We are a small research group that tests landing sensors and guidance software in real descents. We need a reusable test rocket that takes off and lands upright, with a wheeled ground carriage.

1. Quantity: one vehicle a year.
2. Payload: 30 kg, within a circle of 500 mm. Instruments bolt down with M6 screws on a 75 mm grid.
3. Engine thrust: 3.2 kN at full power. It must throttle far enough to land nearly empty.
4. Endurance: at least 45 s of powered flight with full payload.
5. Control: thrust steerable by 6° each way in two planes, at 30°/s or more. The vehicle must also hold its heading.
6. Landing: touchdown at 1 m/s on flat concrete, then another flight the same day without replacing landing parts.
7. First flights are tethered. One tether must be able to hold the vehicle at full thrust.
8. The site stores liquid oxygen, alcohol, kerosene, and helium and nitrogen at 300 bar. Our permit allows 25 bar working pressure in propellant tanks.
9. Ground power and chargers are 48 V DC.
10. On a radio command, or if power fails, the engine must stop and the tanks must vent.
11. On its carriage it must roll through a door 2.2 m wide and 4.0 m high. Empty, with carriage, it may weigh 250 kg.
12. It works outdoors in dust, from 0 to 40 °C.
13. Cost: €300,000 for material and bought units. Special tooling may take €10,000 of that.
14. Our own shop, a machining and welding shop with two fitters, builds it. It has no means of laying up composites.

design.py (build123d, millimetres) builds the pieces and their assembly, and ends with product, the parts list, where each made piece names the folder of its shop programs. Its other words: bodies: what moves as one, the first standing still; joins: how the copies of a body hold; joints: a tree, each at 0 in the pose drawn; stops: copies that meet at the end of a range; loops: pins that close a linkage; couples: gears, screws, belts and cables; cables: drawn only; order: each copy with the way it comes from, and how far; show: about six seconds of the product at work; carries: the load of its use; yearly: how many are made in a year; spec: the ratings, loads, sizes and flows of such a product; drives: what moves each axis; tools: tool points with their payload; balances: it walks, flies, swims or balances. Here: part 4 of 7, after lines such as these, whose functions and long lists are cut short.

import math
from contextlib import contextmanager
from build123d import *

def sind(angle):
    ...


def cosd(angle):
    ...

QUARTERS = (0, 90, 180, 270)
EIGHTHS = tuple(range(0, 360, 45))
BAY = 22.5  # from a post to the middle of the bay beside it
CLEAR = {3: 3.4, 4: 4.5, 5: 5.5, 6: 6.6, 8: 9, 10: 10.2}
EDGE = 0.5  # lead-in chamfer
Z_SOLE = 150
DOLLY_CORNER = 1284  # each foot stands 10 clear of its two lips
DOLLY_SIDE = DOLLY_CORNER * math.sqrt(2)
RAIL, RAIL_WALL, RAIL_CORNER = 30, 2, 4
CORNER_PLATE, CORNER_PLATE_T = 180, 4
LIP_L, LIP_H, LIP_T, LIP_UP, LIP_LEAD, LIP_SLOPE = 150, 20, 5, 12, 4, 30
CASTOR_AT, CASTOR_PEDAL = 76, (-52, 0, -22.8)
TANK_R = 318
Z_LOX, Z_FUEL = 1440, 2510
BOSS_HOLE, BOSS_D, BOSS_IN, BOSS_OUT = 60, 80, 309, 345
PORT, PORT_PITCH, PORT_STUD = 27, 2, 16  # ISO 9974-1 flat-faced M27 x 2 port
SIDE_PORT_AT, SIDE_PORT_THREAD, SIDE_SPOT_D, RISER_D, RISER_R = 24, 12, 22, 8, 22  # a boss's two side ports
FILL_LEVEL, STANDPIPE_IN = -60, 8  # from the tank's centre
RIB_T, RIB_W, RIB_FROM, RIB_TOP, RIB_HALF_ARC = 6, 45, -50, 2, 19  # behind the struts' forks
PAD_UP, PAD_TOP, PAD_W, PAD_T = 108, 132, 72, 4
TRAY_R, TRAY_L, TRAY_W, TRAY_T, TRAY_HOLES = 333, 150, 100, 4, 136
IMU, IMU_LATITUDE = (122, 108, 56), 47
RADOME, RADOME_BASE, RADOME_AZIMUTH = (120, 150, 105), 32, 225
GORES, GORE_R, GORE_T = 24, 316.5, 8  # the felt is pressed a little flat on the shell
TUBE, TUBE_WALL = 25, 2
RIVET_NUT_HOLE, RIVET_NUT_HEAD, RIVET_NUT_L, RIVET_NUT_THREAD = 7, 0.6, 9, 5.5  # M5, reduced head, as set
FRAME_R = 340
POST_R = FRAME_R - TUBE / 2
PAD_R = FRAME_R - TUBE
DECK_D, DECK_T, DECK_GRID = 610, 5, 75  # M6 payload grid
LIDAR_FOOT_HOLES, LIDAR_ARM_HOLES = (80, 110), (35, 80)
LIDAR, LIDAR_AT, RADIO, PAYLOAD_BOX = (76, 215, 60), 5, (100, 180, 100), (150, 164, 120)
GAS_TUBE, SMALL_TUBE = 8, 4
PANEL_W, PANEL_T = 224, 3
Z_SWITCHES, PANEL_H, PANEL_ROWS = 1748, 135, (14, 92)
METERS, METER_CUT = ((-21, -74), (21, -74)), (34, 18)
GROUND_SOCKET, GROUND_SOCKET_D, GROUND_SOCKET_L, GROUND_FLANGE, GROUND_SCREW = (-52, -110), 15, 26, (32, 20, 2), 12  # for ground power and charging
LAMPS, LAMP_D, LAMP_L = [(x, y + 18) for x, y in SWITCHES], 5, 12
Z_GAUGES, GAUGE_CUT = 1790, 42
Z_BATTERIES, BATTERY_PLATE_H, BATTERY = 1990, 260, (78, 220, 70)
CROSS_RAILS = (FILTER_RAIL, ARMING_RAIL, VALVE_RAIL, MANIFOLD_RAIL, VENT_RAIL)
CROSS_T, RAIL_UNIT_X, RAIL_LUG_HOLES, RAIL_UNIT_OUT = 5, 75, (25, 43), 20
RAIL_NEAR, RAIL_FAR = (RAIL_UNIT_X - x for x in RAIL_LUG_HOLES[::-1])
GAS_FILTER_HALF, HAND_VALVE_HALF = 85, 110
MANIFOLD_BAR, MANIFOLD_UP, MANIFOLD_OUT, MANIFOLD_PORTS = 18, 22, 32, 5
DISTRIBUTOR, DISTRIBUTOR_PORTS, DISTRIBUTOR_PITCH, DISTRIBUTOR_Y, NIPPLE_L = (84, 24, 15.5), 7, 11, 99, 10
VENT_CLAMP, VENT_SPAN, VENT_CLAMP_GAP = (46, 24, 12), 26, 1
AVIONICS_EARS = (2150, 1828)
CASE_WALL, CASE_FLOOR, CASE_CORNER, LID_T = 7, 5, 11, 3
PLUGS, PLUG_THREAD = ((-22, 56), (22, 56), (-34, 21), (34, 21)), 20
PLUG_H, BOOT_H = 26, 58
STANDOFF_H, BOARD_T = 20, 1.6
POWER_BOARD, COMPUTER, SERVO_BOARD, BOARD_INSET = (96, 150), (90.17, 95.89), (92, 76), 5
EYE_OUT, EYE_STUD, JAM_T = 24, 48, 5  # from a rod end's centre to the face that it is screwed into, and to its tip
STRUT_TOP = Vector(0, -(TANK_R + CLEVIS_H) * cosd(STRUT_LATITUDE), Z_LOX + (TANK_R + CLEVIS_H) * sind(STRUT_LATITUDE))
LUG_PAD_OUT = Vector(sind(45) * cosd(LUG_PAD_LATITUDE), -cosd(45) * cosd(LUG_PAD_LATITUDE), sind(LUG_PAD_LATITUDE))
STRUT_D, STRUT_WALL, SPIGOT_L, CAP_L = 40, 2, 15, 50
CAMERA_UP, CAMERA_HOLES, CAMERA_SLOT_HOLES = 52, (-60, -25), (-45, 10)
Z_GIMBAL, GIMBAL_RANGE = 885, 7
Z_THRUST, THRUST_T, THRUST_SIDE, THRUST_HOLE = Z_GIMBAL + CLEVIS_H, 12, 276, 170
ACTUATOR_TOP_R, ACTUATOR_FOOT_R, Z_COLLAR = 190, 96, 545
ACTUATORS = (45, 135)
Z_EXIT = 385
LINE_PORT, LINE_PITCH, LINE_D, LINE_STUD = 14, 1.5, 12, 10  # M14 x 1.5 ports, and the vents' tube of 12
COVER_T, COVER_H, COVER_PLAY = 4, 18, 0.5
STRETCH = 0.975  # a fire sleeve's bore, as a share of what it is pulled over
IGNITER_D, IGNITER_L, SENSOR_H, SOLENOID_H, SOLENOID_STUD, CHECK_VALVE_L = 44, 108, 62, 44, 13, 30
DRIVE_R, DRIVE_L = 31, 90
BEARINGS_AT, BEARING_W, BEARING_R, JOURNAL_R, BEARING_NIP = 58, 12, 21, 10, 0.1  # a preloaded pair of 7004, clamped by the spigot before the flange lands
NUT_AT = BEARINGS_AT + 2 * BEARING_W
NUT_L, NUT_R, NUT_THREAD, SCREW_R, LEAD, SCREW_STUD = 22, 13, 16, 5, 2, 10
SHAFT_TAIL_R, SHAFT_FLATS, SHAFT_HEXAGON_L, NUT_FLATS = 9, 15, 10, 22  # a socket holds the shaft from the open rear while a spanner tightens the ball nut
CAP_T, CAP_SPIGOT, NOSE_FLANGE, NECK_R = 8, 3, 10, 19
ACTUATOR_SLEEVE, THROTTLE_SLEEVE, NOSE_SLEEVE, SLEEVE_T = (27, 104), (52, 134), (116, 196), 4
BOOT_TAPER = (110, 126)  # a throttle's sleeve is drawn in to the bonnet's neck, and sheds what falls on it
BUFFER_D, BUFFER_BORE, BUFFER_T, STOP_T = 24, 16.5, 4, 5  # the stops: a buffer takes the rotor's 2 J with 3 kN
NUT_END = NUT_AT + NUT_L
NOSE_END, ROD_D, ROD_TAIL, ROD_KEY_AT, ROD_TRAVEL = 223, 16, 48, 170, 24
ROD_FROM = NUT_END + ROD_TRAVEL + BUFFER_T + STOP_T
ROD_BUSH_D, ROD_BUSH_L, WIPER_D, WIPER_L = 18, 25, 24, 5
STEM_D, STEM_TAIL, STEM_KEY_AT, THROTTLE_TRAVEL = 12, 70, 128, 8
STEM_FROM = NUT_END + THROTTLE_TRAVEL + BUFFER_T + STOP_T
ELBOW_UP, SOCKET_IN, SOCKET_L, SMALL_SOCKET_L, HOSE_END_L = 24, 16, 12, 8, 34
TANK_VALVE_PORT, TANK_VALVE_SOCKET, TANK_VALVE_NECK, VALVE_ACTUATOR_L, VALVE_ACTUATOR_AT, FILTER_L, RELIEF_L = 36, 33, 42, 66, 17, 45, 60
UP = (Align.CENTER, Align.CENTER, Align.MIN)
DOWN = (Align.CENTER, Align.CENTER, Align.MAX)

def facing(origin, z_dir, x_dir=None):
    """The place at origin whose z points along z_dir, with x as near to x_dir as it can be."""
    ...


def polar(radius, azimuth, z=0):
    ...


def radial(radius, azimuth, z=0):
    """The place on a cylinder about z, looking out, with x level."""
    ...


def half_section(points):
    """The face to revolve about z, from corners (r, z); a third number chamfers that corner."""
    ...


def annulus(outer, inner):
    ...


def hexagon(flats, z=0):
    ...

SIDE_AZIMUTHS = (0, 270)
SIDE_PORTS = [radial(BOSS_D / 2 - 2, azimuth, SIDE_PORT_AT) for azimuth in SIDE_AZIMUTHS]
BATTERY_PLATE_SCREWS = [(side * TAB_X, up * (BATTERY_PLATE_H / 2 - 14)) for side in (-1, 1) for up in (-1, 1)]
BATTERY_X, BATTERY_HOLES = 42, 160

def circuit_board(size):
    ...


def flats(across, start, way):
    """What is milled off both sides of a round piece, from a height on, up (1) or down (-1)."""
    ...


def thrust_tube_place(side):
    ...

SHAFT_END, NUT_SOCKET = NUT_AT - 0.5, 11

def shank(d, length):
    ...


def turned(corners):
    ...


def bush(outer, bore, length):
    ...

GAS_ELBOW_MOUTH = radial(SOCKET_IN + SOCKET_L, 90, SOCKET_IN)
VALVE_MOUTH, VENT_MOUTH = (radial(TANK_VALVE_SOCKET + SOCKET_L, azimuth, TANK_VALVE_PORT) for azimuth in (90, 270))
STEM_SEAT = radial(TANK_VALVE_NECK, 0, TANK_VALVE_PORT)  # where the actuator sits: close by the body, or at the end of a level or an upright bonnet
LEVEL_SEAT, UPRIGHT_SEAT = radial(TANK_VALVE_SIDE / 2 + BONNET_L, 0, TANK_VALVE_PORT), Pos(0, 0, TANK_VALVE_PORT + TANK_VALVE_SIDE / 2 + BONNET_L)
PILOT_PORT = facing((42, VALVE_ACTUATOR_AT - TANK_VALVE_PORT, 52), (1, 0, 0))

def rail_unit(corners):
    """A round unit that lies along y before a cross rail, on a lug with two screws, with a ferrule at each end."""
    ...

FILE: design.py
HAND_GAUGE_PORT = facing((0, 85, RAIL_UNIT_OUT - 10 - NIPPLE_L), (0, 0, -1))


def make_hand_valve():
    half = HAND_VALVE_HALF
    with BuildPart() as valve:
        add(rail_unit([(0, -half), (10, -half), (10, -75), (6, -75), (6, -30), (14, -30, 3), (14, 30, 3), (6, 30), (6, 75), (10, 75), (10, half), (0, half)]))
        with Locations((0, 0, RAIL_UNIT_OUT)):
            Cylinder(5, 26, align=UP)
        with Locations((0, -15, RAIL_UNIT_OUT + 26)):
            Box(13, 55, 8, align=UP)
        with Locations(HAND_GAUGE_PORT):
            Cylinder(3.5, 10 + NIPPLE_L, align=DOWN)
    return valve.part


MANIFOLD_MOUTHS = [Pos(RAIL_UNIT_X * (2 * k / (MANIFOLD_PORTS - 1) - 1), MANIFOLD_UP, MANIFOLD_OUT) for k in range(MANIFOLD_PORTS)]


def make_helium_manifold():
    """A bar with five ferrules toward +z, on a lug with two screws"""
    with BuildPart() as manifold:
        with Locations((0, MANIFOLD_UP, 0)):
            Box(2 * RAIL_UNIT_X + MANIFOLD_BAR, MANIFOLD_BAR, MANIFOLD_BAR, align=UP)
        with Locations((0, (MANIFOLD_UP - 10) / 2, 0)):
            Box(2 * RAIL_FAR + 16, MANIFOLD_UP + 10, 3, align=UP)
        for mouth in MANIFOLD_MOUTHS:
            extrude(mouth * hexagon(14), MANIFOLD_OUT - MANIFOLD_BAR, dir=(0, 0, -1))
        with Locations(*MANIFOLD_MOUTHS):
            Hole(GAS_TUBE / 2, SOCKET_L)
        with GridLocations(2 * RAIL_FAR, 0, 2, 1):
            Hole(CLEAR[5] / 2, 3)
    return manifold.part


DISTRIBUTOR_INLET = radial(DISTRIBUTOR[0] / 2 + NIPPLE_L, 270, DISTRIBUTOR[2] / 2)
DISTRIBUTOR_OUTLETS = [Pos((k - (DISTRIBUTOR_PORTS - 1) / 2) * DISTRIBUTOR_PITCH, 0) * radial(DISTRIBUTOR[1] / 2 + NIPPLE_L, 180, DISTRIBUTOR[2] / 2) for k in range(DISTRIBUTOR_PORTS)]


def make_distributor():
    """A block on two screws, with an inlet toward -x and seven outlets toward +y"""
    with BuildPart() as block:
        Box(*DISTRIBUTOR, align=UP)
        for radius, ports in ((6, [DISTRIBUTOR_INLET]), (4.5, DISTRIBUTOR_OUTLETS)):
            with Locations(*ports):
                Cylinder(radius, NIPPLE_L, align=DOWN)
        with GridLocations(2 * RAIL_NEAR, 0, 2, 1):
            Hole(CLEAR[5] / 2)
    return block.part


def make_vent_clamp():
    """One half of a twin clamp for two tubes that run along y; the halves stand apart, so that the screw draws them on to the tubes"""
    width, height, middle = VENT_CLAMP
    with BuildPart() as half:
        Box(width, height, middle - VENT_CLAMP_GAP / 2, align=UP)
        with Locations(*[Pos(side * VENT_SPAN / 2, 0) * radial(0, 0, middle) for side in (-1, 1)]):
            Hole(LINE_D / 2)
        Hole(CLEAR[5] / 2)
    return half.part


def make_gauge():
    return turned([(0, -42), (5, -42), (5, -24), (GAUGE_CUT / 2, -24), (GAUGE_CUT / 2, 0), (24, 0), (24, 6, 1.5), (19.5, 6), (19.5, 3), (0, 3)])


def make_gauge_dial():
    """With its ticks over three quarters of a turn, and its needle at the first."""
    with BuildPart() as dial:
        add(turned([(0, 3), (19.5, 3), (19.5, 4.5), (0, 4.5)]))
        with BuildSketch(Plane.XY.offset(4.5)):
            with PolarLocations(16, 11, -45, 270, endpoint=True):
                Rectangle(4, 0.8)
        extrude(amount=-0.3, mode=Mode.SUBTRACT)
        with BuildSketch(Plane.XY.offset(4.5)):
            Circle(2)
            Rectangle(13, 1, 225, align=(Align.MIN, Align.CENTER))
        extrude(amount=0.8)
    return dial.part


IGNITER_INLETS = [radial(IGNITER_D / 2 + NIPPLE_L, 90, z) for z in (IGNITER_L - 30, IGNITER_L - 14)]


def make_igniter():
    """A spark torch on an M14 x 1.5 swivel stud; fuel and oxygen enter by two ferrules toward +x."""
    with BuildPart() as igniter:
        extrude(hexagon(19), 22, dir=(0, 0, 1))
        revolve(half_section([(0, 22), (IGNITER_D / 2, 22, 3), (IGNITER_D / 2, IGNITER_L, 6), (0, IGNITER_L)]), Axis.Z)
        add(shank(LINE_PORT, LINE_STUD))
        with Locations(*IGNITER_INLETS):
            Cylinder(5, 14, align=DOWN)
            Hole(SMALL_TUBE / 2, SMALL_SOCKET_L)
    return igniter.part


def make_igniter_sleeve():
    return bush(IGNITER_D + 6, STRETCH * IGNITER_D, 44)


def make_pressure_sensor():
    with BuildPart() as sensor:
        extrude(hexagon(19), 10, dir=(0, 0, 1))
        revolve(half_section([(0, 10), (10, 10), (10, 48, 1), (6, 48), (6, SENSOR_H), (0, SENSOR_H)]), Axis.Z)
        add(shank(LINE_PORT, LINE_STUD))
    return sensor.part

def make_tether_clamp():
    with BuildPart() as clamp:
        extrude(annulus(STRUT_D / 2 + 5, STRUT_D / 2), 22)
        with Locations((STRUT_D / 2 + 9, 0, 11)):
            Box(14, 16, 22)
        with Locations((-STRUT_D / 2 - 12, 0, 11)):  # its two ears, and the screw that draws them together
            Box(18, 14, 22)
            Box(18, 2, 22, mode=Mode.SUBTRACT)
            with Locations(Pos(-2, 0) * radial(0, 0)):
                Cylinder(3, 18)
                with Locations((0, 0, 7)):
                    Cylinder(5, 6, align=UP)
        with Locations(Pos(STRUT_D / 2 + 31, 0, -6) * radial(0, 0)):
            Torus(21, 4)
    return clamp.part


# ================================================================ electrics and instruments
def make_toggle_switch():
    with BuildPart() as switch:
        Box(16, 20, 18, align=DOWN)
        Cylinder(12 / 2, 11, align=UP)
        with Locations(Pos(0, 0, 8) * Rot(7, 0, 0)):
            Cone(2, 3, 20, align=UP)
    return switch.part


def make_panel_lamp():
    """Lights when the switch below it is on."""
    return turned([(0, -LAMP_L), (LAMP_D / 2, -LAMP_L), (LAMP_D / 2, 0), (3.5, 0), (3.5, 1), (2, 1), (2, 3, 1), (0, 3)])


def make_panel_meter():
    with BuildPart() as meter:
        Box(METER_CUT[0] - 0.4, METER_CUT[1] - 0.4, 16, align=DOWN)
        for side in (-1, 1):  # a barbed arm at each end
            wall = METER_CUT[0] / 2 - 0.2
            with Locations((side * (wall - 1.75), 0, 0)):
                Box(1.5, METER_CUT[1], 14, align=DOWN, mode=Mode.SUBTRACT)
            with Locations((side * (wall - 0.5), 0, 0)):
                Box(1, METER_CUT[1], 0.5, align=DOWN, mode=Mode.SUBTRACT)
            with BuildSketch(Plane.XZ):
                Polygon(*[(side * x, z) for x, z in ((wall, -PANEL_T - 0.05), (wall, -PANEL_T - 5), (wall + 0.7, -PANEL_T - 0.05))][::side], align=None)
            extrude(amount=5, both=True)
        Box(METER_CUT[0] + 4, METER_CUT[1] + 4, 2.5, align=UP)
        with Locations((0, 0, 2.5)):
            Box(METER_CUT[0] - 6, METER_CUT[1] - 6, 1, mode=Mode.SUBTRACT)
    return meter.part


def make_ground_socket():
    """With its cap on; its two contacts lie shrouded behind it."""
    with BuildPart() as unit:
        with BuildSketch():
            SlotOverall(*GROUND_FLANGE[:2])
            with GridLocations(2 * GROUND_SCREW, 0, 2, 1):
                Circle(CLEAR[3] / 2, mode=Mode.SUBTRACT)
        extrude(amount=GROUND_FLANGE[2])
        Cylinder(GROUND_SOCKET_D / 2, GROUND_SOCKET_L, align=DOWN)
        Cylinder(8.5, 14, align=UP)
    return unit.part


def make_harness_plug():
    """A keyed bayonet plug on its M20 x 1.5 receptacle."""
    return turned([(5, -CASE_WALL), (PLUG_THREAD / 2, -CASE_WALL), (PLUG_THREAD / 2, 0), (14, 0), (14, 4), (12, 4), (12, 7), (15, 7, 1), (15, PLUG_H, 2), (5, PLUG_H)])


def make_harness_boot():
    return turned([(5, PLUG_H), (13, PLUG_H), (13, PLUG_H + 14), (8, PLUG_H + 22), (8, BOOT_H), (5, BOOT_H)])


def make_flight_computer():
    """A PC/104 card under its heat spreader"""
    with BuildPart() as computer:
        add(circuit_board(COMPUTER))
        with Locations((0, 0, BOARD_T)):
            Box(COMPUTER[0] - 28, COMPUTER[1] - 8, 14, align=UP)
    return computer.part


def boxed_unit(size, corner, holes, d):
    """A closed case on z = 0, with tapped holes in its floor."""
    with BuildPart() as unit:
        with BuildSketch():
            RectangleRounded(*size[:2], corner)
        extrude(amount=size[2])
        chamfer(unit.edges().group_by(Axis.Z)[-1], 1.5)
        with Locations(*holes):
            Hole(d / 2, 10)
    return unit.part


def make_battery():
    return boxed_unit(BATTERY, 6, [(0, side * BATTERY_HOLES / 2) for side in (-1, 1)], 5)


UNIT_HOLES = [(0, side * DECK_GRID / 2) for side in (-1, 1)]


def make_radio():
    with BuildPart() as radio:
        add(boxed_unit(RADIO, 6, UNIT_HOLES, 6))
        with Locations((0, 0, RADIO[2])):
            with GridLocations(14, 0, 6, 1):
                Box(8, RADIO[1] - 20, 16, mode=Mode.SUBTRACT)
    return radio.part


def make_payload_box():
    with BuildPart() as box:
        add(boxed_unit(PAYLOAD_BOX, 4, [(x - DECK_GRID / 2, y) for x, y in UNIT_HOLES], 6))
        with Locations(*[radial(PAYLOAD_BOX[1] / 2, 0, PAYLOAD_BOX[2] - 30) * Pos(x, 0) for x in (-45, 0, 45)]):
            Hole(13, 8)
    return box.part


def make_lidar():
    with BuildPart() as lidar:
        add(boxed_unit(LIDAR, 3, [(0, y - LIDAR_AT) for y in LIDAR_ARM_HOLES], 5))
        with Locations((-LIDAR[0] / 2, -LIDAR[1] / 4 + 4, LIDAR[2] / 2)):
            Box(4, LIDAR[1] / 2 - 16, LIDAR[2] - 16, mode=Mode.SUBTRACT)
    return lidar.part


def make_lidar_window():
    with BuildPart() as window:
        with Locations((1.5 - LIDAR[0] / 2, -LIDAR[1] / 4 + 4, LIDAR[2] / 2)):
            Box(1, LIDAR[1] / 2 - 16, LIDAR[2] - 16)
            with Locations(*[Pos(0, y) * radial(0.5, 270) for y in (-20, 20)]):
                Hole(30 / 2, 0.5)
    return window.part


def make_camera():
    """It lies along x, and looks toward +x."""
    steps = [(0, -92), (40, -92, 4), (40, -82), (51, -82, 3), (51, -48), (54, -48), (54, -30), (51, -30), (51, 20), (54, 20), (54, 42), (42, 42), (42, 70), (45, 70), (45, 94, 2),
             (38, 94), (35, 84), (0, 84)]
    with BuildPart() as camera:
        with Locations(radial(0, 90, 58)):
            add(Solid.revolve(half_section(steps), 360, Axis.Z))
        with Locations((sum(CAMERA_HOLES) / 2, 0, 0)):
            Box(80, 44, 20, align=UP)
        with Locations(*[(x, 0, 0) for x in CAMERA_HOLES]):
            Hole(5 / 2, 10)
    return camera.part


def tray_flange():
    with BuildPart() as flange:
        with BuildSketch():
            RectangleRounded(TRAY_L, TRAY_W - 12, 5)
            with GridLocations(TRAY_HOLES, 0, 2, 1):
                Circle(CLEAR[4] / 2, mode=Mode.SUBTRACT)
        extrude(amount=4)
    return flange.part


def make_inertial_unit():
    with BuildPart() as unit:
        add(tray_flange())
        with BuildSketch(Plane.XY.offset(2)):
            RectangleRounded(*IMU[:2], 8)
        extrude(amount=IMU[2] - 14)
        with Locations(*[radial(IMU[1] / 2, 0, 22) * Pos(x, 0) for x in (-36, -12, 12, 36)]):
            Cylinder(7, 16)
    return unit.part


def make_inertial_unit_lid():
    with BuildPart() as lid:
        with BuildSketch(Plane.XY.offset(IMU[2] - 12)):
            RectangleRounded(*IMU[:2], 8)
        extrude(amount=12)
        chamfer(lid.edges().group_by(Axis.Z)[-1], 3)
        with Locations((0, 0, IMU[2])), GridLocations(IMU[0] - 20, IMU[1] - 20, 2, 2):  # its four sunk screws
            Hole(8 / 2, 2)
    return lid.part


def make_antenna_base():
    with BuildPart() as base:
        add(tray_flange())
        with BuildSketch(Plane.XY.offset(4)):
            RectangleRounded(*RADOME[:2], 4)
        extrude(amount=RADOME_BASE - 4)
    return base.part


def make_antenna_radome():
    with BuildPart() as radome:
        for z, size in ((RADOME_BASE, RADOME[:2]), (RADOME[2], (6, 8))):
            with BuildSketch(Plane.XY.offset(z)):
                RectangleRounded(*size, 2)
        loft()
    return radome.part


def make_gps_antenna():
    return turned([(0, 0), (38, 0), (38, 10), (30, 18), (0, 20)])


def make_arming_plug():
    with BuildPart() as plug:
        revolve(half_section([(0, 0), (9, 0), (9, 22, 2), (0, 22)]), Axis.Z)
        add(shank(5, CROSS_T + 1))
        with Locations(Pos(0, -6, 32) * radial(0, 90)):
            Torus(14, 1.5)
    return plug.part


def make_streamer():
    with BuildPart() as streamer:
        with Locations(Pos(0, -21.45, 32) * Rot(0, 60, 0)):
            Box(34, 150, 2, align=(Align.CENTER, Align.MAX, Align.CENTER))
    return streamer.part


# ================================================================ the bought parts of a linear drive
def make_bearing_outer_ring():
    return bush(2 * BEARING_R, 27.2, BEARING_W)


def make_bearing_inner_ring():
    return bush(27, 2 * JOURNAL_R, BEARING_W)


def make_ball_nut():
    """Its two flats stand clear of the housing."""
    tail = NUT_AT - NUT_SOCKET + 1
    with BuildPart() as nut:
        revolve(half_section([(SCREW_R + 0.05, tail), (NUT_THREAD / 2, tail, EDGE), (NUT_THREAD / 2, NUT_AT), (NUT_R, NUT_AT), (NUT_R, NUT_END, 1), (SCREW_R + 0.05, NUT_END)]), Axis.Z)
        add(flats(NUT_FLATS, DRIVE_L + 1, 1), mode=Mode.SUBTRACT)
    return nut.part


def ball_screw(tail, rod_from):
    shoulder = rod_from - STOP_T
    return turned([(0, tail), (SCREW_R, tail, EDGE), (SCREW_R, shoulder), (3, shoulder), (3, rod_from + SCREW_STUD, EDGE), (0, rod_from + SCREW_STUD)])


def make_actuator_screw():
    return ball_screw(ROD_TAIL, ROD_FROM)


def make_throttle_screw():
    return ball_screw(STEM_TAIL, STEM_FROM)


def make_encoder():
    """An on-axis magnetic encoder that counts whole turns with or without power, potted"""
    return turned([(0, 0), (15, 0), (15, 4), (4, 4), (4, 5.5), (0, 5.5)])


def make_encoder_magnet():
    return turned([(0, 0), (3, 0), (3, 3), (0, 3)])


def make_rod_bush():
    return bush(ROD_BUSH_D + 0.04, ROD_D + 0.04, ROD_BUSH_L)


def make_rod_wiper():
    return turned([(ROD_D / 2 + 0.4, 0), (WIPER_D / 2 + 0.1, 0), (WIPER_D / 2 + 0.1, WIPER_L), (ROD_D / 2 - 0.2, WIPER_L)])


def make_actuator_sleeve():
    """A padded fire blanket round the motor."""
    with BuildPart() as sleeve:
        with BuildSketch(Plane.XY.offset(ACTUATOR_SLEEVE[0])):
            with Locations((12, 0)):
                SlotOverall(2 * DRIVE_R + 40, 2 * DRIVE_R + 16)
            Circle(STRETCH * DRIVE_R, mode=Mode.SUBTRACT)
        extrude(amount=ACTUATOR_SLEEVE[1] - ACTUATOR_SLEEVE[0])
    return sleeve.part


def make_throttle_sleeve():
    """It grips the housing below and the bonnet's neck above."""
    (low, high), (shoulder, throat_at), wide, neck = THROTTLE_SLEEVE, BOOT_TAPER, STRETCH * DRIVE_R, STRETCH * NECK_R
    return turned([(wide, low), (DRIVE_R + SLEEVE_T, low, 2), (DRIVE_R + SLEEVE_T, shoulder + 2), (NECK_R + SLEEVE_T, throat_at + 2), (NECK_R + SLEEVE_T, high, 2), (neck, high),
                   (neck, throat_at), (wide, shoulder)])


def make_nose_sleeve():
    low, high = NOSE_SLEEVE
    return turned([(STRETCH * NECK_R, low), (NECK_R + SLEEVE_T, low, 2), (NECK_R + SLEEVE_T, high, 2), (STRETCH * NECK_R, high)])


# ================================================================ units to their makers' data sheets
ROD_END_D = 10  # bore in the ball (H7)
ROD_END_TH = 10  # thread
ROD_END_PITCH = 1.5  # thread pitch
ROD_END_B = 14  # ball width
ROD_END_C = 10.5  # eye width
ROD_END_HEAD = 28  # eye diameter
ROD_END_BALL = 19.05  # ball diameter
ROD_END_H = 48  # ball's centre to the end of the stud
ROD_END_TL = 29  # thread length


def make_rod_end_body():
    with BuildPart() as body:
        with Locations(Location((0, 0, 0), (90, 0, 0))):
            Cylinder(ROD_END_HEAD / 2, ROD_END_C)
        fillet(body.edges().filter_by(GeomType.CIRCLE), ROD_END_C * 0.15)
        with BuildSketch(Plane.XZ):  # half of the neck and stud, turned about z
            with BuildLine():
                Polyline((0, -ROD_END_BALL / 4 - ROD_END_HEAD / 4), (ROD_END_TH * 0.58, -ROD_END_BALL / 4 - ROD_END_HEAD / 4), (ROD_END_TH * 0.56, -ROD_END_HEAD / 2 - ROD_END_PITCH), (ROD_END_TH / 2, ROD_END_TL - ROD_END_H), (ROD_END_TH / 2, ROD_END_PITCH - ROD_END_H), (ROD_END_TH / 2 - ROD_END_PITCH * 0.7, -ROD_END_H), (0, -ROD_END_H), close=True)
            make_face()
        revolve(axis=Axis.Z)
        with Locations(Location((0, ROD_END_C / 2, 0), (90, 0, 0)), Location((0, -ROD_END_C / 2, 0), (90, 0, 0))):
            Cylinder(ROD_END_BALL * 0.35 + ROD_END_HEAD * 0.15, ROD_END_C * 0.1, mode=Mode.SUBTRACT)  # the race lies a little below the eye's faces
        Sphere(ROD_END_BALL / 2 + 0.03, mode=Mode.SUBTRACT)
    return body.part


def make_rod_end_ball():
    with BuildPart() as ball:
        Sphere(ROD_END_BALL / 2)
        Box(ROD_END_BALL, ROD_END_B, ROD_END_BALL, mode=Mode.INTERSECT)
        with Locations(Location((0, 0, 0), (90, 0, 0))):
            Cylinder(ROD_END_D / 2, ROD_END_B, mode=Mode.SUBTRACT)
    return ball.part


SWIVEL_CASTOR_BRAKE_D = 80  # wheel diameter
SWIVEL_CASTOR_BRAKE_W = 30  # tread width
SWIVEL_CASTOR_BRAKE_H = 108  # total height, floor to plate top
SWIVEL_CASTOR_BRAKE_PL = 100  # plate length
SWIVEL_CASTOR_BRAKE_PW = 85  # plate width
SWIVEL_CASTOR_BRAKE_PT = 3  # plate thickness
SWIVEL_CASTOR_BRAKE_HX = 80  # bolt holes apart, along the plate's length
SWIVEL_CASTOR_BRAKE_HY = 60  # bolt holes apart, along its width
SWIVEL_CASTOR_BRAKE_HOLE = 9  # bolt hole
SWIVEL_CASTOR_BRAKE_OFF = 36  # axle behind the swivel axis
SWIVEL_CASTOR_BRAKE_HUB = 40  # hub length, between the fork's legs
SWIVEL_CASTOR_BRAKE_AXLE = 10  # axle bolt
SWIVEL_CASTOR_BRAKE_T = 2.5  # fork sheet thickness
SWIVEL_CASTOR_BRAKE_RACE = 64  # diameter of the swivel bearing
SWIVEL_CASTOR_BRAKE_RH = 10  # height of the swivel bearing


def make_swivel_castor_brake_plate():
    with BuildPart() as plate:
        with Locations((0, 0, -SWIVEL_CASTOR_BRAKE_PT / 2)):
            Box(SWIVEL_CASTOR_BRAKE_PL, SWIVEL_CASTOR_BRAKE_PW, SWIVEL_CASTOR_BRAKE_PT)
        fillet(plate.edges().filter_by(Axis.Z), 2.5 * SWIVEL_CASTOR_BRAKE_PT)
        with GridLocations(SWIVEL_CASTOR_BRAKE_HX, SWIVEL_CASTOR_BRAKE_HY, 2, 2):
            Hole(SWIVEL_CASTOR_BRAKE_HOLE / 2)
        with Locations((0, 0, -SWIVEL_CASTOR_BRAKE_PT)):  # upper ball race
            Cone(0.36 * SWIVEL_CASTOR_BRAKE_RACE, 0.46 * SWIVEL_CASTOR_BRAKE_RACE, 0.45 * SWIVEL_CASTOR_BRAKE_RH, rotation=(180, 0, 0), align=(Align.CENTER, Align.CENTER, Align.MIN))
        floor = SWIVEL_CASTOR_BRAKE_PT + SWIVEL_CASTOR_BRAKE_RH + SWIVEL_CASTOR_BRAKE_T
        with Locations((0, 0, -floor / 2 - 0.2)):  # king pin, riveted under the fork
            Cylinder(SWIVEL_CASTOR_BRAKE_AXLE / 2 + 1, floor + 0.4 - SWIVEL_CASTOR_BRAKE_PT)
        with Locations((0, 0, -floor - 0.2)):
            Cone(0.8 * SWIVEL_CASTOR_BRAKE_AXLE + 1, 0.6 * SWIVEL_CASTOR_BRAKE_AXLE, 0.3 * SWIVEL_CASTOR_BRAKE_AXLE, rotation=(180, 0, 0), align=(Align.CENTER, Align.CENTER, Align.MIN))
        Cylinder(0.8 * SWIVEL_CASTOR_BRAKE_AXLE, SWIVEL_CASTOR_BRAKE_PT, mode=Mode.SUBTRACT)  # the pin's head lies sunk in the plate
    return plate.part


def make_swivel_castor_brake_fork():
    top, axle = -SWIVEL_CASTOR_BRAKE_PT - SWIVEL_CASTOR_BRAKE_RH, SWIVEL_CASTOR_BRAKE_D / 2 - SWIVEL_CASTOR_BRAKE_H
    with BuildPart() as fork:
        with BuildSketch(Plane.YZ):  # bent sheet: a crown and two legs
            with Locations((0, top - SWIVEL_CASTOR_BRAKE_H)):
                RectangleRounded(SWIVEL_CASTOR_BRAKE_HUB + 2 * SWIVEL_CASTOR_BRAKE_T, 2 * SWIVEL_CASTOR_BRAKE_H, 2.5 * SWIVEL_CASTOR_BRAKE_T)
                RectangleRounded(SWIVEL_CASTOR_BRAKE_HUB, 2 * SWIVEL_CASTOR_BRAKE_H - 2 * SWIVEL_CASTOR_BRAKE_T, 1.5 * SWIVEL_CASTOR_BRAKE_T, mode=Mode.SUBTRACT)
        extrude(amount=2 * SWIVEL_CASTOR_BRAKE_D, both=True)
        with BuildSketch(Plane.XZ):  # outline from the side
            with Locations((-SWIVEL_CASTOR_BRAKE_OFF, axle)):
                Circle(1.3 * SWIVEL_CASTOR_BRAKE_AXLE)
            with Locations((0, top - SWIVEL_CASTOR_BRAKE_RH / 2)):
                Rectangle(SWIVEL_CASTOR_BRAKE_RACE, SWIVEL_CASTOR_BRAKE_RH)
            with Locations((-SWIVEL_CASTOR_BRAKE_OFF - 0.2 * SWIVEL_CASTOR_BRAKE_D, axle + 0.49 * SWIVEL_CASTOR_BRAKE_D + 6)):
                Circle(5)
            make_hull()
        extrude(amount=SWIVEL_CASTOR_BRAKE_D, both=True, mode=Mode.INTERSECT)
        with Locations((-SWIVEL_CASTOR_BRAKE_RACE / 2 - SWIVEL_CASTOR_BRAKE_D, 0, top)):  # the crown is open above the pedal
            Box(2 * SWIVEL_CASTOR_BRAKE_D, SWIVEL_CASTOR_BRAKE_HUB, 6 * SWIVEL_CASTOR_BRAKE_T, mode=Mode.SUBTRACT)
        with Locations((0, 0, top)):  # lower ball race
            Cone(SWIVEL_CASTOR_BRAKE_RACE / 2, 0.46 * SWIVEL_CASTOR_BRAKE_RACE, 0.5 * SWIVEL_CASTOR_BRAKE_RH, align=(Align.CENTER, Align.CENTER, Align.MIN))
        with Locations((0, 0, top)):
            Cylinder(SWIVEL_CASTOR_BRAKE_AXLE / 2 + 1.1, 3 * SWIVEL_CASTOR_BRAKE_RH, mode=Mode.SUBTRACT)
        with Locations(Location((-SWIVEL_CASTOR_BRAKE_OFF, 0, axle), (90, 0, 0))):
            Cylinder(SWIVEL_CASTOR_BRAKE_AXLE / 2, SWIVEL_CASTOR_BRAKE_HUB + 2 * SWIVEL_CASTOR_BRAKE_T + 1.6 * SWIVEL_CASTOR_BRAKE_AXLE)
        for side in (-1, 1):  # bolt head and nut
            with BuildSketch(Plane((-SWIVEL_CASTOR_BRAKE_OFF, side * (SWIVEL_CASTOR_BRAKE_HUB / 2 + SWIVEL_CASTOR_BRAKE_T), axle), (1, 0, 0), (0, side, 0))):
                RegularPolygon(0.8 * SWIVEL_CASTOR_BRAKE_AXLE, 6, major_radius=False)
            extrude(amount=0.65 * SWIVEL_CASTOR_BRAKE_AXLE)
        with Locations(Location((-SWIVEL_CASTOR_BRAKE_OFF - 0.2 * SWIVEL_CASTOR_BRAKE_D, 0, axle + 0.49 * SWIVEL_CASTOR_BRAKE_D + 6), (90, 0, 0))):
            Cylinder(2.5, SWIVEL_CASTOR_BRAKE_HUB + 2 * SWIVEL_CASTOR_BRAKE_T + 2)  # the pedal's rivet
    return fork.part


def make_swivel_castor_brake_wheel():
    with BuildPart() as wheel:
        with Locations(Location((-SWIVEL_CASTOR_BRAKE_OFF, 0, SWIVEL_CASTOR_BRAKE_D / 2 - SWIVEL_CASTOR_BRAKE_H), (90, 0, 0))):
            Cylinder(SWIVEL_CASTOR_BRAKE_D / 2, SWIVEL_CASTOR_BRAKE_W)
        fillet(wheel.edges().filter_by(GeomType.CIRCLE), 0.16 * SWIVEL_CASTOR_BRAKE_W)
        for side in (-1, 1):
            with Locations(Location((-SWIVEL_CASTOR_BRAKE_OFF, side * SWIVEL_CASTOR_BRAKE_W / 2, SWIVEL_CASTOR_BRAKE_D / 2 - SWIVEL_CASTOR_BRAKE_H), (90, 0, 0))):
                Cylinder(0.38 * SWIVEL_CASTOR_BRAKE_D, 0.06 * SWIVEL_CASTOR_BRAKE_W, mode=Mode.SUBTRACT)  # the rim lies in from the tread
                Cylinder(0.33 * SWIVEL_CASTOR_BRAKE_D, 0.6 * SWIVEL_CASTOR_BRAKE_W, mode=Mode.SUBTRACT)
        with Locations(Location((-SWIVEL_CASTOR_BRAKE_OFF, 0, SWIVEL_CASTOR_BRAKE_D / 2 - SWIVEL_CASTOR_BRAKE_H), (90, 0, 0))):
            Cylinder(0.9 * SWIVEL_CASTOR_BRAKE_AXLE + 2, SWIVEL_CASTOR_BRAKE_HUB - 0.4)
            Cylinder(SWIVEL_CASTOR_BRAKE_AXLE / 2 + 0.1, 2 * SWIVEL_CASTOR_BRAKE_HUB, mode=Mode.SUBTRACT)
    return wheel.part


def make_swivel_castor_brake_pedal():
    x, z = -SWIVEL_CASTOR_BRAKE_OFF - 0.2 * SWIVEL_CASTOR_BRAKE_D, 0.99 * SWIVEL_CASTOR_BRAKE_D - SWIVEL_CASTOR_BRAKE_H + 6  # its rivet in the fork
    tip = -SWIVEL_CASTOR_BRAKE_OFF - SWIVEL_CASTOR_BRAKE_D / 2 - 22.7
    with BuildPart() as pedal:
        with BuildSketch(Plane.XZ):
            with Locations((x, z)):
                Circle(4)
            with Locations((x - 0.18 * SWIVEL_CASTOR_BRAKE_D, z - 2)):
                Circle(1.3)
            make_hull()
        extrude(amount=SWIVEL_CASTOR_BRAKE_HUB / 2 - 0.4, both=True)
        with BuildSketch(Plane.XZ):  # tread plate for the foot
            with Locations((x - 0.18 * SWIVEL_CASTOR_BRAKE_D, z - 2), (tip, z - 0.1 * SWIVEL_CASTOR_BRAKE_D)):
                Circle(1.3)
            make_hull()
        extrude(amount=SWIVEL_CASTOR_BRAKE_HUB / 2 - 0.4, both=True)
        with Locations(Location((x, 0, z), (90, 0, 0))):
            Cylinder(2.6, 2 * SWIVEL_CASTOR_BRAKE_HUB, mode=Mode.SUBTRACT)
    return pedal.part


EYE_BOLT_D = 16  # thread, major diameter
EYE_BOLT_PITCH = 2  # thread pitch
EYE_BOLT_L = 27  # thread length below the collar
EYE_BOLT_COLLAR = 35  # collar diameter
EYE_BOLT_E = 12  # collar height
EYE_BOLT_OUTER = 63  # ring, outer diameter
EYE_BOLT_INNER = 35  # ring, inner diameter
EYE_BOLT_H = 62  # from the seat to the ring's top


def make_eye_bolt_bolt():
    wire = (EYE_BOLT_OUTER - EYE_BOLT_INNER) / 2
    middle = EYE_BOLT_H - EYE_BOLT_OUTER / 2
    with BuildPart() as bolt:
        Cylinder(EYE_BOLT_D / 2, EYE_BOLT_L, align=(Align.CENTER, Align.CENTER, Align.MAX))
        chamfer(bolt.faces().sort_by(Axis.Z)[0].edges(), EYE_BOLT_PITCH * 0.6)
        # the collar rises as a cone into the ring
        Cylinder(EYE_BOLT_COLLAR / 2, 0.45 * EYE_BOLT_E, align=(Align.CENTER, Align.CENTER, Align.MIN))
        with Locations((0, 0, 0.45 * EYE_BOLT_E)):
            Cone(0.49 * EYE_BOLT_COLLAR, 0.28 * wire, 0.55 * EYE_BOLT_E, align=(Align.CENTER, Align.CENTER, Align.MIN))
        with Locations(Location((0, 0, middle), (90, 0, 0))):
            Torus(EYE_BOLT_OUTER / 2 - wire / 2, wire / 2)
    return bolt.part


FRAMELESS_MOTOR_OD = 50  # stator's outer diameter
FRAMELESS_MOTOR_STACK = 14  # length of the lamination stack
FRAMELESS_MOTOR_LEN = 22  # stator's length over both end windings
FRAMELESS_MOTOR_GAP_D = 35  # stator's inner diameter
FRAMELESS_MOTOR_GAP = 0.6  # air gap between rotor and stator
FRAMELESS_MOTOR_BORE = 26  # rotor's bore
FRAMELESS_MOTOR_RIM = 1.6  # bare rim on the stack's end faces, outside the windings
FRAMELESS_MOTOR_SLOTS = 18  # stator slots
FRAMELESS_MOTOR_POLES = 20  # rotor poles
FRAMELESS_MOTOR_HALL = 3  # Hall sensors, hung from a board over the upper windings down to the rotor's magnets; 0 if none
FRAMELESS_MOTOR_BOARD = 2.5  # height that the sensor board adds at +z
FRAMELESS_MOTOR_WIRE = 1.4  # phase lead's outer diameter


def make_frameless_motor_stack():
    with BuildPart() as stack:
        with Locations((0, 0, FRAMELESS_MOTOR_STACK / 2)):
            Cylinder(FRAMELESS_MOTOR_OD / 2, FRAMELESS_MOTOR_STACK)
            Cylinder(FRAMELESS_MOTOR_GAP_D / 2, FRAMELESS_MOTOR_STACK, mode=Mode.SUBTRACT)
        with Locations((0, 0, FRAMELESS_MOTOR_STACK / 2)):
            with PolarLocations(FRAMELESS_MOTOR_GAP_D / 2, FRAMELESS_MOTOR_SLOTS):
                Box(2.4, 1.2, FRAMELESS_MOTOR_STACK, mode=Mode.SUBTRACT)  # slot mouths between the teeth
    return stack.part


def make_frameless_motor_windings():
    tall = (FRAMELESS_MOTOR_LEN - FRAMELESS_MOTOR_STACK) / 2
    outer, inner = FRAMELESS_MOTOR_OD / 2 - FRAMELESS_MOTOR_RIM, FRAMELESS_MOTOR_GAP_D / 2 + 1.3
    with BuildPart() as windings:
        for z in (-tall / 2, FRAMELESS_MOTOR_STACK + tall / 2):
            with Locations((0, 0, z)):
                Cylinder(outer, tall)
                Cylinder(inner, tall, mode=Mode.SUBTRACT)
        ends = windings.edges().filter_by(GeomType.CIRCLE).group_by(Axis.Z)
        chamfer(ends[0] + ends[-1], tall * 0.3)
        for z in (-tall, FRAMELESS_MOTOR_STACK + tall):
            with Locations((0, 0, z)):
                with PolarLocations((outer + inner) / 2, FRAMELESS_MOTOR_SLOTS):
                    Box(outer - inner + 2, 0.5 + FRAMELESS_MOTOR_OD / 150, tall * 1.5, mode=Mode.SUBTRACT)  # between the coils
    return windings.part


def make_frameless_motor_rotor():
    outer = FRAMELESS_MOTOR_GAP_D / 2 - FRAMELESS_MOTOR_GAP
    with BuildPart() as rotor:
        with Locations((0, 0, FRAMELESS_MOTOR_STACK / 2)):
            Cylinder(outer, FRAMELESS_MOTOR_STACK + 4)  # the magnets stand 2 mm out at each end
            Cylinder(FRAMELESS_MOTOR_BORE / 2, FRAMELESS_MOTOR_STACK + 4, mode=Mode.SUBTRACT)
            with PolarLocations(outer, FRAMELESS_MOTOR_POLES):
                Box((outer - FRAMELESS_MOTOR_BORE / 2) * 1.1, 0.5, FRAMELESS_MOTOR_STACK + 4, mode=Mode.SUBTRACT)  # between the magnets
    return rotor.part


def make_frameless_motor_leads():
    top = (FRAMELESS_MOTOR_LEN + FRAMELESS_MOTOR_STACK) / 2
    mid = (FRAMELESS_MOTOR_OD / 2 - FRAMELESS_MOTOR_RIM + FRAMELESS_MOTOR_GAP_D / 2 + 1.3) / 2
    with BuildPart() as leads:
        for k in (-1, 0, 1):  # three phases; the first 15 mm of about 300
            with Locations(Location((0, 0, 0), (0, 0, 180 + (k + 0.5) * 360 / FRAMELESS_MOTOR_SLOTS)) * Location((mid, 0, top + 7.5))):
                Cylinder(FRAMELESS_MOTOR_WIRE / 2, 15)
        if FRAMELESS_MOTOR_HALL:
            with BuildPart(mode=Mode.ADD):
                with Locations((0, 0, top + 0.6)):
                    Cylinder(mid + 2, 1.2)
                    Cylinder(FRAMELESS_MOTOR_GAP_D / 2 + 0.4, 1.2, mode=Mode.SUBTRACT)
                    Box(FRAMELESS_MOTOR_OD, FRAMELESS_MOTOR_OD, 9, align=(Align.MAX, Align.CENTER, Align.CENTER), mode=Mode.SUBTRACT)
                for k in (-1, 0, 1):  # the sensors reach down beside the magnets' ends, 120 electrical degrees apart
                    with Locations(Location((0, 0, 0), (0, 0, k * 240 / FRAMELESS_MOTOR_POLES)) * Location((FRAMELESS_MOTOR_GAP_D / 2 + 0.65, 0, FRAMELESS_MOTOR_STACK + 0.2))):
                        Box(1, 2.8, top + 0.8 - FRAMELESS_MOTOR_STACK, align=(Align.CENTER, Align.CENTER, Align.MIN))
                for k in (-2, -1, 0, 1, 2):
                    with Locations((mid, k * 1.4, top + FRAMELESS_MOTOR_BOARD / 2)):
                        Box(1.2, 1.2, FRAMELESS_MOTOR_BOARD)  # pads of the five thin sensor leads
    return leads.part


# ================================================================ where each copy goes, on which body, and in what order
# Every screw, stud and plain nut is set with a locking compound (in oxygen, one that is made for it); the joins don't list it
PLACES, BODIES, JOINS, ORDER = {}, {"dolly": []}, [], []
BENCHES = [ORDER]
X, Y, Z = Vector(1, 0, 0), Vector(0, 1, 0), Vector(0, 0, 1)
FLIP = Rot(180, 0, 0)


def xyz(vector):
    return [round(value, 4) + 0 for value in Vector(vector)]


def spot(place, *point):
    return (place * Pos(*point)).position


def way(place, direction):
    return spot(place, direction) - place.position


def pinned(origin, along, pin):
    """The place whose z points along, and whose y is the pin."""
    return facing(origin, along, Vector(pin).cross(Vector(along)))


def step(copies, come, travel):
    bench = BENCHES[-1]
    if isinstance(come, str):
        bench.append({"put": copies, "in_place": come})
    else:
        bench.append({"put": copies, "from": xyz(Vector(come).normalized()), "travel": travel} if bench else {"put": copies})


def led_in(*moves):
    """What was fitted last reaches its way in by these further straight moves, listed from its place outward."""
    if moves:
        last = BENCHES[-1][-1]
        BENCHES[-1][-1] = {"put": last["put"], "path": [xyz(move) for move in (Vector(last["from"]) * last["travel"], *moves)]}


def in_bay(along, out, z):
    """So far toward the avionics bay, so far toward the battery bay, and so far up."""
    return polar(along, -BAY) + polar(out, 11 * BAY, z)


def enter(name, place, body):
    PLACES.setdefault(name, []).append(place)
    BODIES.setdefault(body, []).append(f"{name}-{len(PLACES[name])}")
    return BODIES[body][-1]


def put(name, place, body="airframe", come=Z, travel=40, **joins):
    """Fits one copy. It comes from a direction of its own frame; joins name the copies that it is joined to."""
    copy = enter(name, place, body)
    step([copy], come if isinstance(come, str) else way(place, come), travel)
    for kind, others in joins.items():
        JOINS.extend([copy, other, kind] for other in ([others] if isinstance(others, str) else others))
    return copy


def put_unit(names, places, bodies="airframe", come=Z, travel=40, fast=False):
    """Fits the parts of one bought unit together."""
    each = lambda given: given if isinstance(given, list) else [given] * len(names)
    copies = [enter(*entry) for entry in zip(names, each(places), each(bodies))]
    step(copies, way(each(places)[0], come), travel)
    if fast:
        JOINS.extend([second, first, "press"] for first, second in zip(copies, copies[1:]))
    return copies


def put_all(name, places, body="airframe", travel=20):
    """Fits copies that all come along their z, such as the screws of a lid."""
    copies = [enter(name, place, body) for place in places]
    step(copies, way(places[0], Z), travel)
    return copies


@contextmanager
def group(name, come=Z, travel=100):
    """What is fitted inside is built aside, and then goes in as one."""
    BENCHES.append([])
    yield
    steps = BENCHES.pop()
    BENCHES[-1].append({"group": name, "steps": steps})
    step(["@" + name], come, travel)


def bolted(place, grip, screw, nut, body="airframe"):
    """A screw whose head bears at place, and its nut on the far side."""
    put(screw, place, body, travel=grip + 20)
    put(nut, place * Pos(0, 0, -grip) * FLIP, body, travel=20)


def rod_end(place, body, ball_place, ball_body):
    """Its jam nut is run on first; both are then screwed home."""
    put("Jam nut M10", place * Pos(0, 0, -EYE_OUT), body, travel=10)
    return put_unit(["Rod end body", "Rod end ball"], [place, ball_place], [body, ball_body], travel=EYE_STUD - JAM_T)


def locked_solenoid(name, seat, body):
    """It is turned to its heading, and its nut is then tightened on the seat."""
    put("Valve nut", seat, body, travel=10)
    put(name, seat * Pos(0, 0, JAM_T), body, travel=SOLENOID_STUD + 2)
    return seat * Pos(0, 0, JAM_T)


JOINTS, LOOPS, COUPLES, STOPS, DRIVES, ENDS = [], [], [], [], [], {}
COVER_DROP, HOVER = Z_EXIT - COVER_T, 600
UNCOVERED, LIFTED = {"cover": COVER_DROP}, {"cover": COVER_DROP, "flight.slide": HOVER}


def joint(name, kind, on, moves, at, axis, **words):
    JOINTS.append({"name": name, "type": kind, "on": on, "moves": moves, "at": xyz(at), "axis": xyz(Vector(axis).normalized()), **words})


def end(body, place, out):
    """Where a cable or hose leaves a fitting along its z."""
    return body, spot(place, 0, 0, out), way(place, Z)


LINE_WAYS = {
    "Filter line": (in_bay(-20, -20, -40), in_bay(0, 60, 120), in_bay(0, 80, 0), Y * -600),
    "Jet regulator line": (in_bay(-80, 0, 0), Z * 300),
    "Pilot regulator line": (in_bay(-150, -75, 0), Z * 300),
    "Fuel regulator line": (X * 620,),
    "Main regulator line": (in_bay(-20, -20, 0), Y * 300),
    "Oxygen pressure line": (in_bay(0, -5, 10), in_bay(0, -100, 200), Y * -700),
    "Fuel pressure line": (in_bay(0, -80, 0),),
    "Oxygen vent line": (in_bay(0, 400, 0),),
    "Oxygen relief line": (in_bay(0, 400, 0),),
    "Fuel tap line": (in_bay(60, -30, 30), Z * 250),
    "Igniter oxygen line": (in_bay(10, -10, 0), Y * -150),
}


def fit_line(name, mouth, *fittings):
    """Pushes a tube into the ferrule at a named end, and into a second that looks the same way."""
    body, _, out = ENDS[mouth]
    line = put(name, Pos(), body, out, (SMALL_SOCKET_L if body == "engine" else SOCKET_L) + 1, crimp=list(fittings))
    led_in(*LINE_WAYS.get(name, ()))
    return line


def hose_end(name, mouth, fitting, body, word):
    put(name, mouth, body, travel=SOCKET_L + 2, crimp=fitting)
    ENDS[word] = end(body, mouth, HOSE_END_L)


def distributor(place, name):
    put("Distributor", place, travel=20)
    put_all("Screw M5x20", [place * Pos(side * RAIL_NEAR, 0, DISTRIBUTOR[2]) for side in (-1, 1)], travel=22)
    ENDS[name] = end("airframe", place * DISTRIBUTOR_INLET, 0)
    ENDS.update({f"{name} {k + 1}": end("airframe", place * outlet, 0) for k, outlet in enumerate(DISTRIBUTOR_OUTLETS)})


# ---------------------------------------------------------------- dolly
def build_dolly():
    z_rail = Z_SOLE - CORNER_PLATE_T - RAIL / 2
    rails = []
    for azimuth in QUARTERS:
        place = facing(polar((DOLLY_SIDE - RAIL) / 2, azimuth + 45, z_rail), polar(1, azimuth + 135), polar(-1, azimuth + 45))
        rails.append(put("Dolly rail", place, "dolly", -X, weld=rails[-1:] + rails[:azimuth == 270]))
    for k, azimuth in enumerate(QUARTERS):
        corner, meeting = Rot(0, 0, azimuth) * Pos(0, -DOLLY_CORNER) * Rot(0, 0, 45), [rails[k], rails[k - 1]]
        plate = put("Corner plate", corner * Pos(CORNER_PLATE / 2, CORNER_PLATE / 2, Z_SOLE - CORNER_PLATE_T), "dolly", weld=meeting)
        for start, along, inward in ((Y * LIP_L, -Y, X), (Vector(), X, Y)):
            put("Dolly lip", corner * facing(start - inward * LIP_T / 2 + Z * (Z_SOLE + LIP_UP - LIP_H / 2), along, inward), "dolly", -X, weld=plate)
        seat, castor, wheel = corner * Pos(CASTOR_AT, CASTOR_AT, SWIVEL_CASTOR_BRAKE_H) * Rot(0, 0, 180), f"castor {k + 1}", f"wheel {k + 1}"
        put("Castor plate", seat, "dolly", -Z, weld=meeting)
        put_unit(["Castor mount", "Castor fork", "Castor wheel", "Castor pedal"], seat, ["dolly", castor, wheel, f"pedal {k + 1}"], -Z)
        for hole in GridLocations(SWIVEL_CASTOR_BRAKE_HX, SWIVEL_CASTOR_BRAKE_HY, 2, 2):
            put("Screw M8x12", seat * hole * Pos(0, 0, -SWIVEL_CASTOR_BRAKE_PT) * FLIP, "dolly", travel=14)
        joint(castor, "hinge", "dolly", castor, seat.position, Z)
        joint(wheel, "hinge", castor, wheel, spot(seat, -SWIVEL_CASTOR_BRAKE_OFF, 0, SWIVEL_CASTOR_BRAKE_D / 2 - SWIVEL_CASTOR_BRAKE_H), way(seat, Y))
        joint(f"pedal {k + 1}", "hinge", castor, f"pedal {k + 1}", spot(seat, *CASTOR_PEDAL), way(seat, -Y), range=[0, 15], holds_by=[f"Castor pedal-{k + 1}", f"Castor fork-{k + 1}"])


# ---------------------------------------------------------------- tanks
def tank_valve(kind, place, seat, name, aside=()):
    """One that lies inside the thrust frame comes in sideways, between two tubes."""
    parts = put_unit([kind, f"{kind} actuator", f"{kind} indicator"], [place, place * seat, place * seat], travel=PORT_STUD + 4, fast=True)
    led_in(*aside)
    for word, port in ((name, VALVE_MOUTH), (f"{name} vent", VENT_MOUTH), (f"{name} pilot", seat * PILOT_PORT)):
        ENDS[word] = end("airframe", place * port, 0)
    return parts[0]


BOSS_AZIMUTHS = {"oxygen": (135, 270), "fuel": (3 * BAY, 195)}  # of the fill coupling below and the relief valve above; the overflow and the sensor are square to them


def boss_places(z, name):
    fill, relief = BOSS_AZIMUTHS[name]
    return [Pos(0, 0, z) * turn * Pos(0, 0, BOSS_IN) for turn in (Rot(0, 0, fill + 180) * FLIP, Rot(0, 0, relief))]

def build_tank(z, name, legs=()):
    centre, (low_boss, high_boss) = Pos(0, 0, z), boss_places(z, name)
    lower = put("Tank half", centre * FLIP)
    drain = put("Port boss", low_boss, weld=lower)
    put("Standpipe", low_boss * Pos(polar(RISER_R, SIDE_AZIMUTHS[1], STANDPIPE_IN)) * FLIP, weld=drain)
    for azimuth in QUARTERS:
        put("Vortex vane", radial(0, azimuth, z), come=Y, travel=TANK_R, weld=lower)
    for azimuth in EIGHTHS:
        put("Slosh baffle", radial(0, azimuth + BAY, z), come=Y, travel=TANK_R, weld=lower)
    ribs = [put("Leg rib", radial(0, azimuth - 90, z), come=Y, travel=TANK_R, weld=lower) for azimuth in legs]
    ring = put("Girth ring", centre, travel=TANK_R, weld=lower)
    for azimuth, rib in zip(legs, ribs):
        put("Girth rib", centre * Rot(0, 0, azimuth) * Pos(0, 0, RIB_TOP), travel=TANK_R, weld=[ring, rib])
    with group(f"{name} tank's upper half", Z, TANK_R):
        upper = put("Tank half", centre, weld=ring)
        boss = put("Port boss", high_boss, weld=upper)
        put("Diffuser", high_boss * Rot(0, 0, 45), come=-Z, travel=TANK_R, weld=boss)  # screwed home and tacked
    return lower, upper, ring


def side_fittings(z, name, coupling):
    """Below, couplings for the fill hose and the overflow hose; above, the relief valve and the tank's own pressure sensor."""
    low, high = boss_places(z, name)
    for port in SIDE_PORTS:
        put(coupling, low * port, travel=LINE_STUD + 4)
    for fitting, port, word, length in zip(("Tank relief valve", "Pressure sensor"), SIDE_PORTS, ("relief", "sensor"), (RELIEF_L, SENSOR_H)):
        put(fitting, high * port, travel=LINE_STUD + 4)
        ENDS[f"{name} {word}"] = end("airframe", high * port, length)


def frame_pads(z, side, half):
    for azimuth in EIGHTHS:
        place = Pos(0, 0, z) * Rot(0, 0, azimuth) * Rot(0, 0 if side > 0 else 180, 0)
        with group(f"pad {len(PLACES.get('Frame pad', [])) + 1}", polar(1, azimuth), 60):
            pad = put("Frame pad", place, weld=half)
            put("Clinch nut", place * radial(PAD_R - PAD_T, 0, PAD_UP) * FLIP, press=pad)


def frame_screws(z):
    for azimuth in EIGHTHS:
        put("Screw M6x35", radial(FRAME_R, azimuth, z))


def tray_place(azimuth, latitude):
    out = polar(cosd(latitude), azimuth, sind(latitude))
    return facing(out * TRAY_R + Z * Z_FUEL, out, polar(1, azimuth + 90))


def build_oxygen_tank():
    lower, upper, ring = build_tank(Z_LOX, "oxygen", QUARTERS)
    frame_pads(Z_LOX, 1, upper)
    put("Line stay", radial(0, 11 * BAY - 90, Z_LOX), come=X, weld=ring)
    pads = [put("Lug pad", Pos(0, 0, Z_LOX) * Rot(0, 0, azimuth) * facing(LUG_PAD_OUT * TANK_R, LUG_PAD_OUT), weld=lower) for azimuth in QUARTERS]
    tubes = []
    for k, azimuth in enumerate(QUARTERS):
        leg = Rot(0, 0, azimuth)
        put("Clevis", leg * pinned(STRUT_TOP, STRUT_TOP - Z * Z_LOX, X), weld=lower)
        for side, name in ((1, "Right thrust tube"), (-1, "Left thrust tube")):
            put("Brace lug", leg * pinned(brace_top(side), (0, LUG_PAD_OUT.Y, LUG_PAD_OUT.Z), X * side), weld=pads[k - (side < 0)])
            tubes.append(put(name, leg * thrust_tube_place(side), come=-Z, weld=lower))
    plate = put("Thrust plate", Pos(0, 0, Z_THRUST), come=-Z, weld=tubes)
    for azimuth in ACTUATORS:
        put("Actuator clevis", pinned(polar(ACTUATOR_TOP_R, azimuth, Z_GIMBAL), -Z, polar(1, azimuth + 90)), weld=plate)
    outlet = facing(Z * (Z_LOX - BOSS_OUT), -Z, polar(1, 265))
    put("Outlet filter", outlet)
    valve = tank_valve("Oxygen valve", outlet * Pos(0, 0, FILTER_L), LEVEL_SEAT, "oxygen outlet", [X * 10, Y * -TANK_R])
    hose_end("Oxygen hose end", outlet * Pos(0, 0, FILTER_L) * VALVE_MOUTH, valve, "airframe", "oxygen hose")
    tank_valve("Oxygen vent valve", Pos(0, 0, Z_LOX + BOSS_OUT), UPRIGHT_SEAT, "oxygen pressure")
    side_fittings(Z_LOX, "oxygen", "Fill coupling")
    distributor(Pos(0, DISTRIBUTOR_Y, Z_THRUST + THRUST_T), "jet distributor")
    rows = {0: (("Leg gore", lower, -20), ("Crown gore", upper, 50)), 15: (("Long gore", lower, 10),), 30: (("Side gore", upper, 20),), 45: (("Belt gore", lower, -15), ("Yellow crown gore", upper, 50))}
    for azimuth in range(0, 360, 360 // GORES):
        for name, half, latitude in rows[min(azimuth % 90, -azimuth % 90)]:
            put(name, Pos(0, 0, Z_LOX) * Rot(0, 0, azimuth), come=polar(cosd(latitude), 0, sind(latitude)), glue=half)


def build_fuel_tank():
    lower, upper, ring = build_tank(Z_FUEL, "fuel")
    frame_pads(Z_FUEL, -1, lower)
    frame_pads(Z_FUEL, 1, upper)
    trays = tray_place(-BAY, IMU_LATITUDE), tray_place(RADOME_AZIMUTH, 0)
    for place, halves in zip(trays, (upper, [lower, upper])):
        put("Instrument tray", place, weld=halves)
    for place, unit in zip(trays, (["Inertial unit", "Inertial unit lid"], ["Antenna base", "Antenna radome"])):
        put_unit(unit, place)
        put_all("Screw M4x8", [place * Pos(side * TRAY_HOLES / 2, 0, 4) for side in (-1, 1)])
    top, drain = Pos(0, 0, Z_FUEL + BOSS_OUT), facing(Z * (Z_FUEL - BOSS_OUT), -Z, polar(1, 11 * BAY))
    elbow = facing(spot(top * VALVE_MOUTH, 0, 0, 0), X, -Y)
    put("Gas elbow", elbow, travel=SOCKET_L + 2, crimp=tank_valve("Pressure valve", top, STEM_SEAT, "fuel pressure"))
    ENDS["fuel pressure"] = end("airframe", elbow * GAS_ELBOW_MOUTH, 0)
    put("Fuel filter", drain)
    outlet = tank_valve("Tank valve", drain * Pos(0, 0, FILTER_L), STEM_SEAT, "fuel outlet")
    side_fittings(Z_FUEL, "fuel", "Fuel coupling")
    return outlet


# ---------------------------------------------------------------- bay frames, bottles and panels
TAB_HEIGHTS = {-BAY: [*[Z_SWITCHES - down for down in PANEL_ROWS], *AVIONICS_EARS], 3 * BAY: [], 7 * BAY: [Z_GAUGES - down for down in PANEL_ROWS],
               11 * BAY: sorted({Z_BATTERIES + y for x, y in BATTERY_PLATE_SCREWS})}
for opening, height in CROSS_RAILS:
    TAB_HEIGHTS[opening].append(height)


def chevron_place(azimuth, side, z):
    """From the post at azimuth toward the next post on this side."""
    return facing(polar(POST_R, azimuth, z) + polar(side * TUBE / 2, azimuth + 90), polar(side, azimuth + 90), polar(1, azimuth))


def sleeves(tube, places):
    JOINS.extend([sleeve, tube, "weld"] for sleeve in put_all("Crush sleeve", places, travel=TUBE + 2))
    return tube


def rivet_nuts(tube, places):
    JOINS.extend([nut, tube, "stake"] for nut in put_all("Rivet nut", places, travel=RIVET_NUT_L + 3))
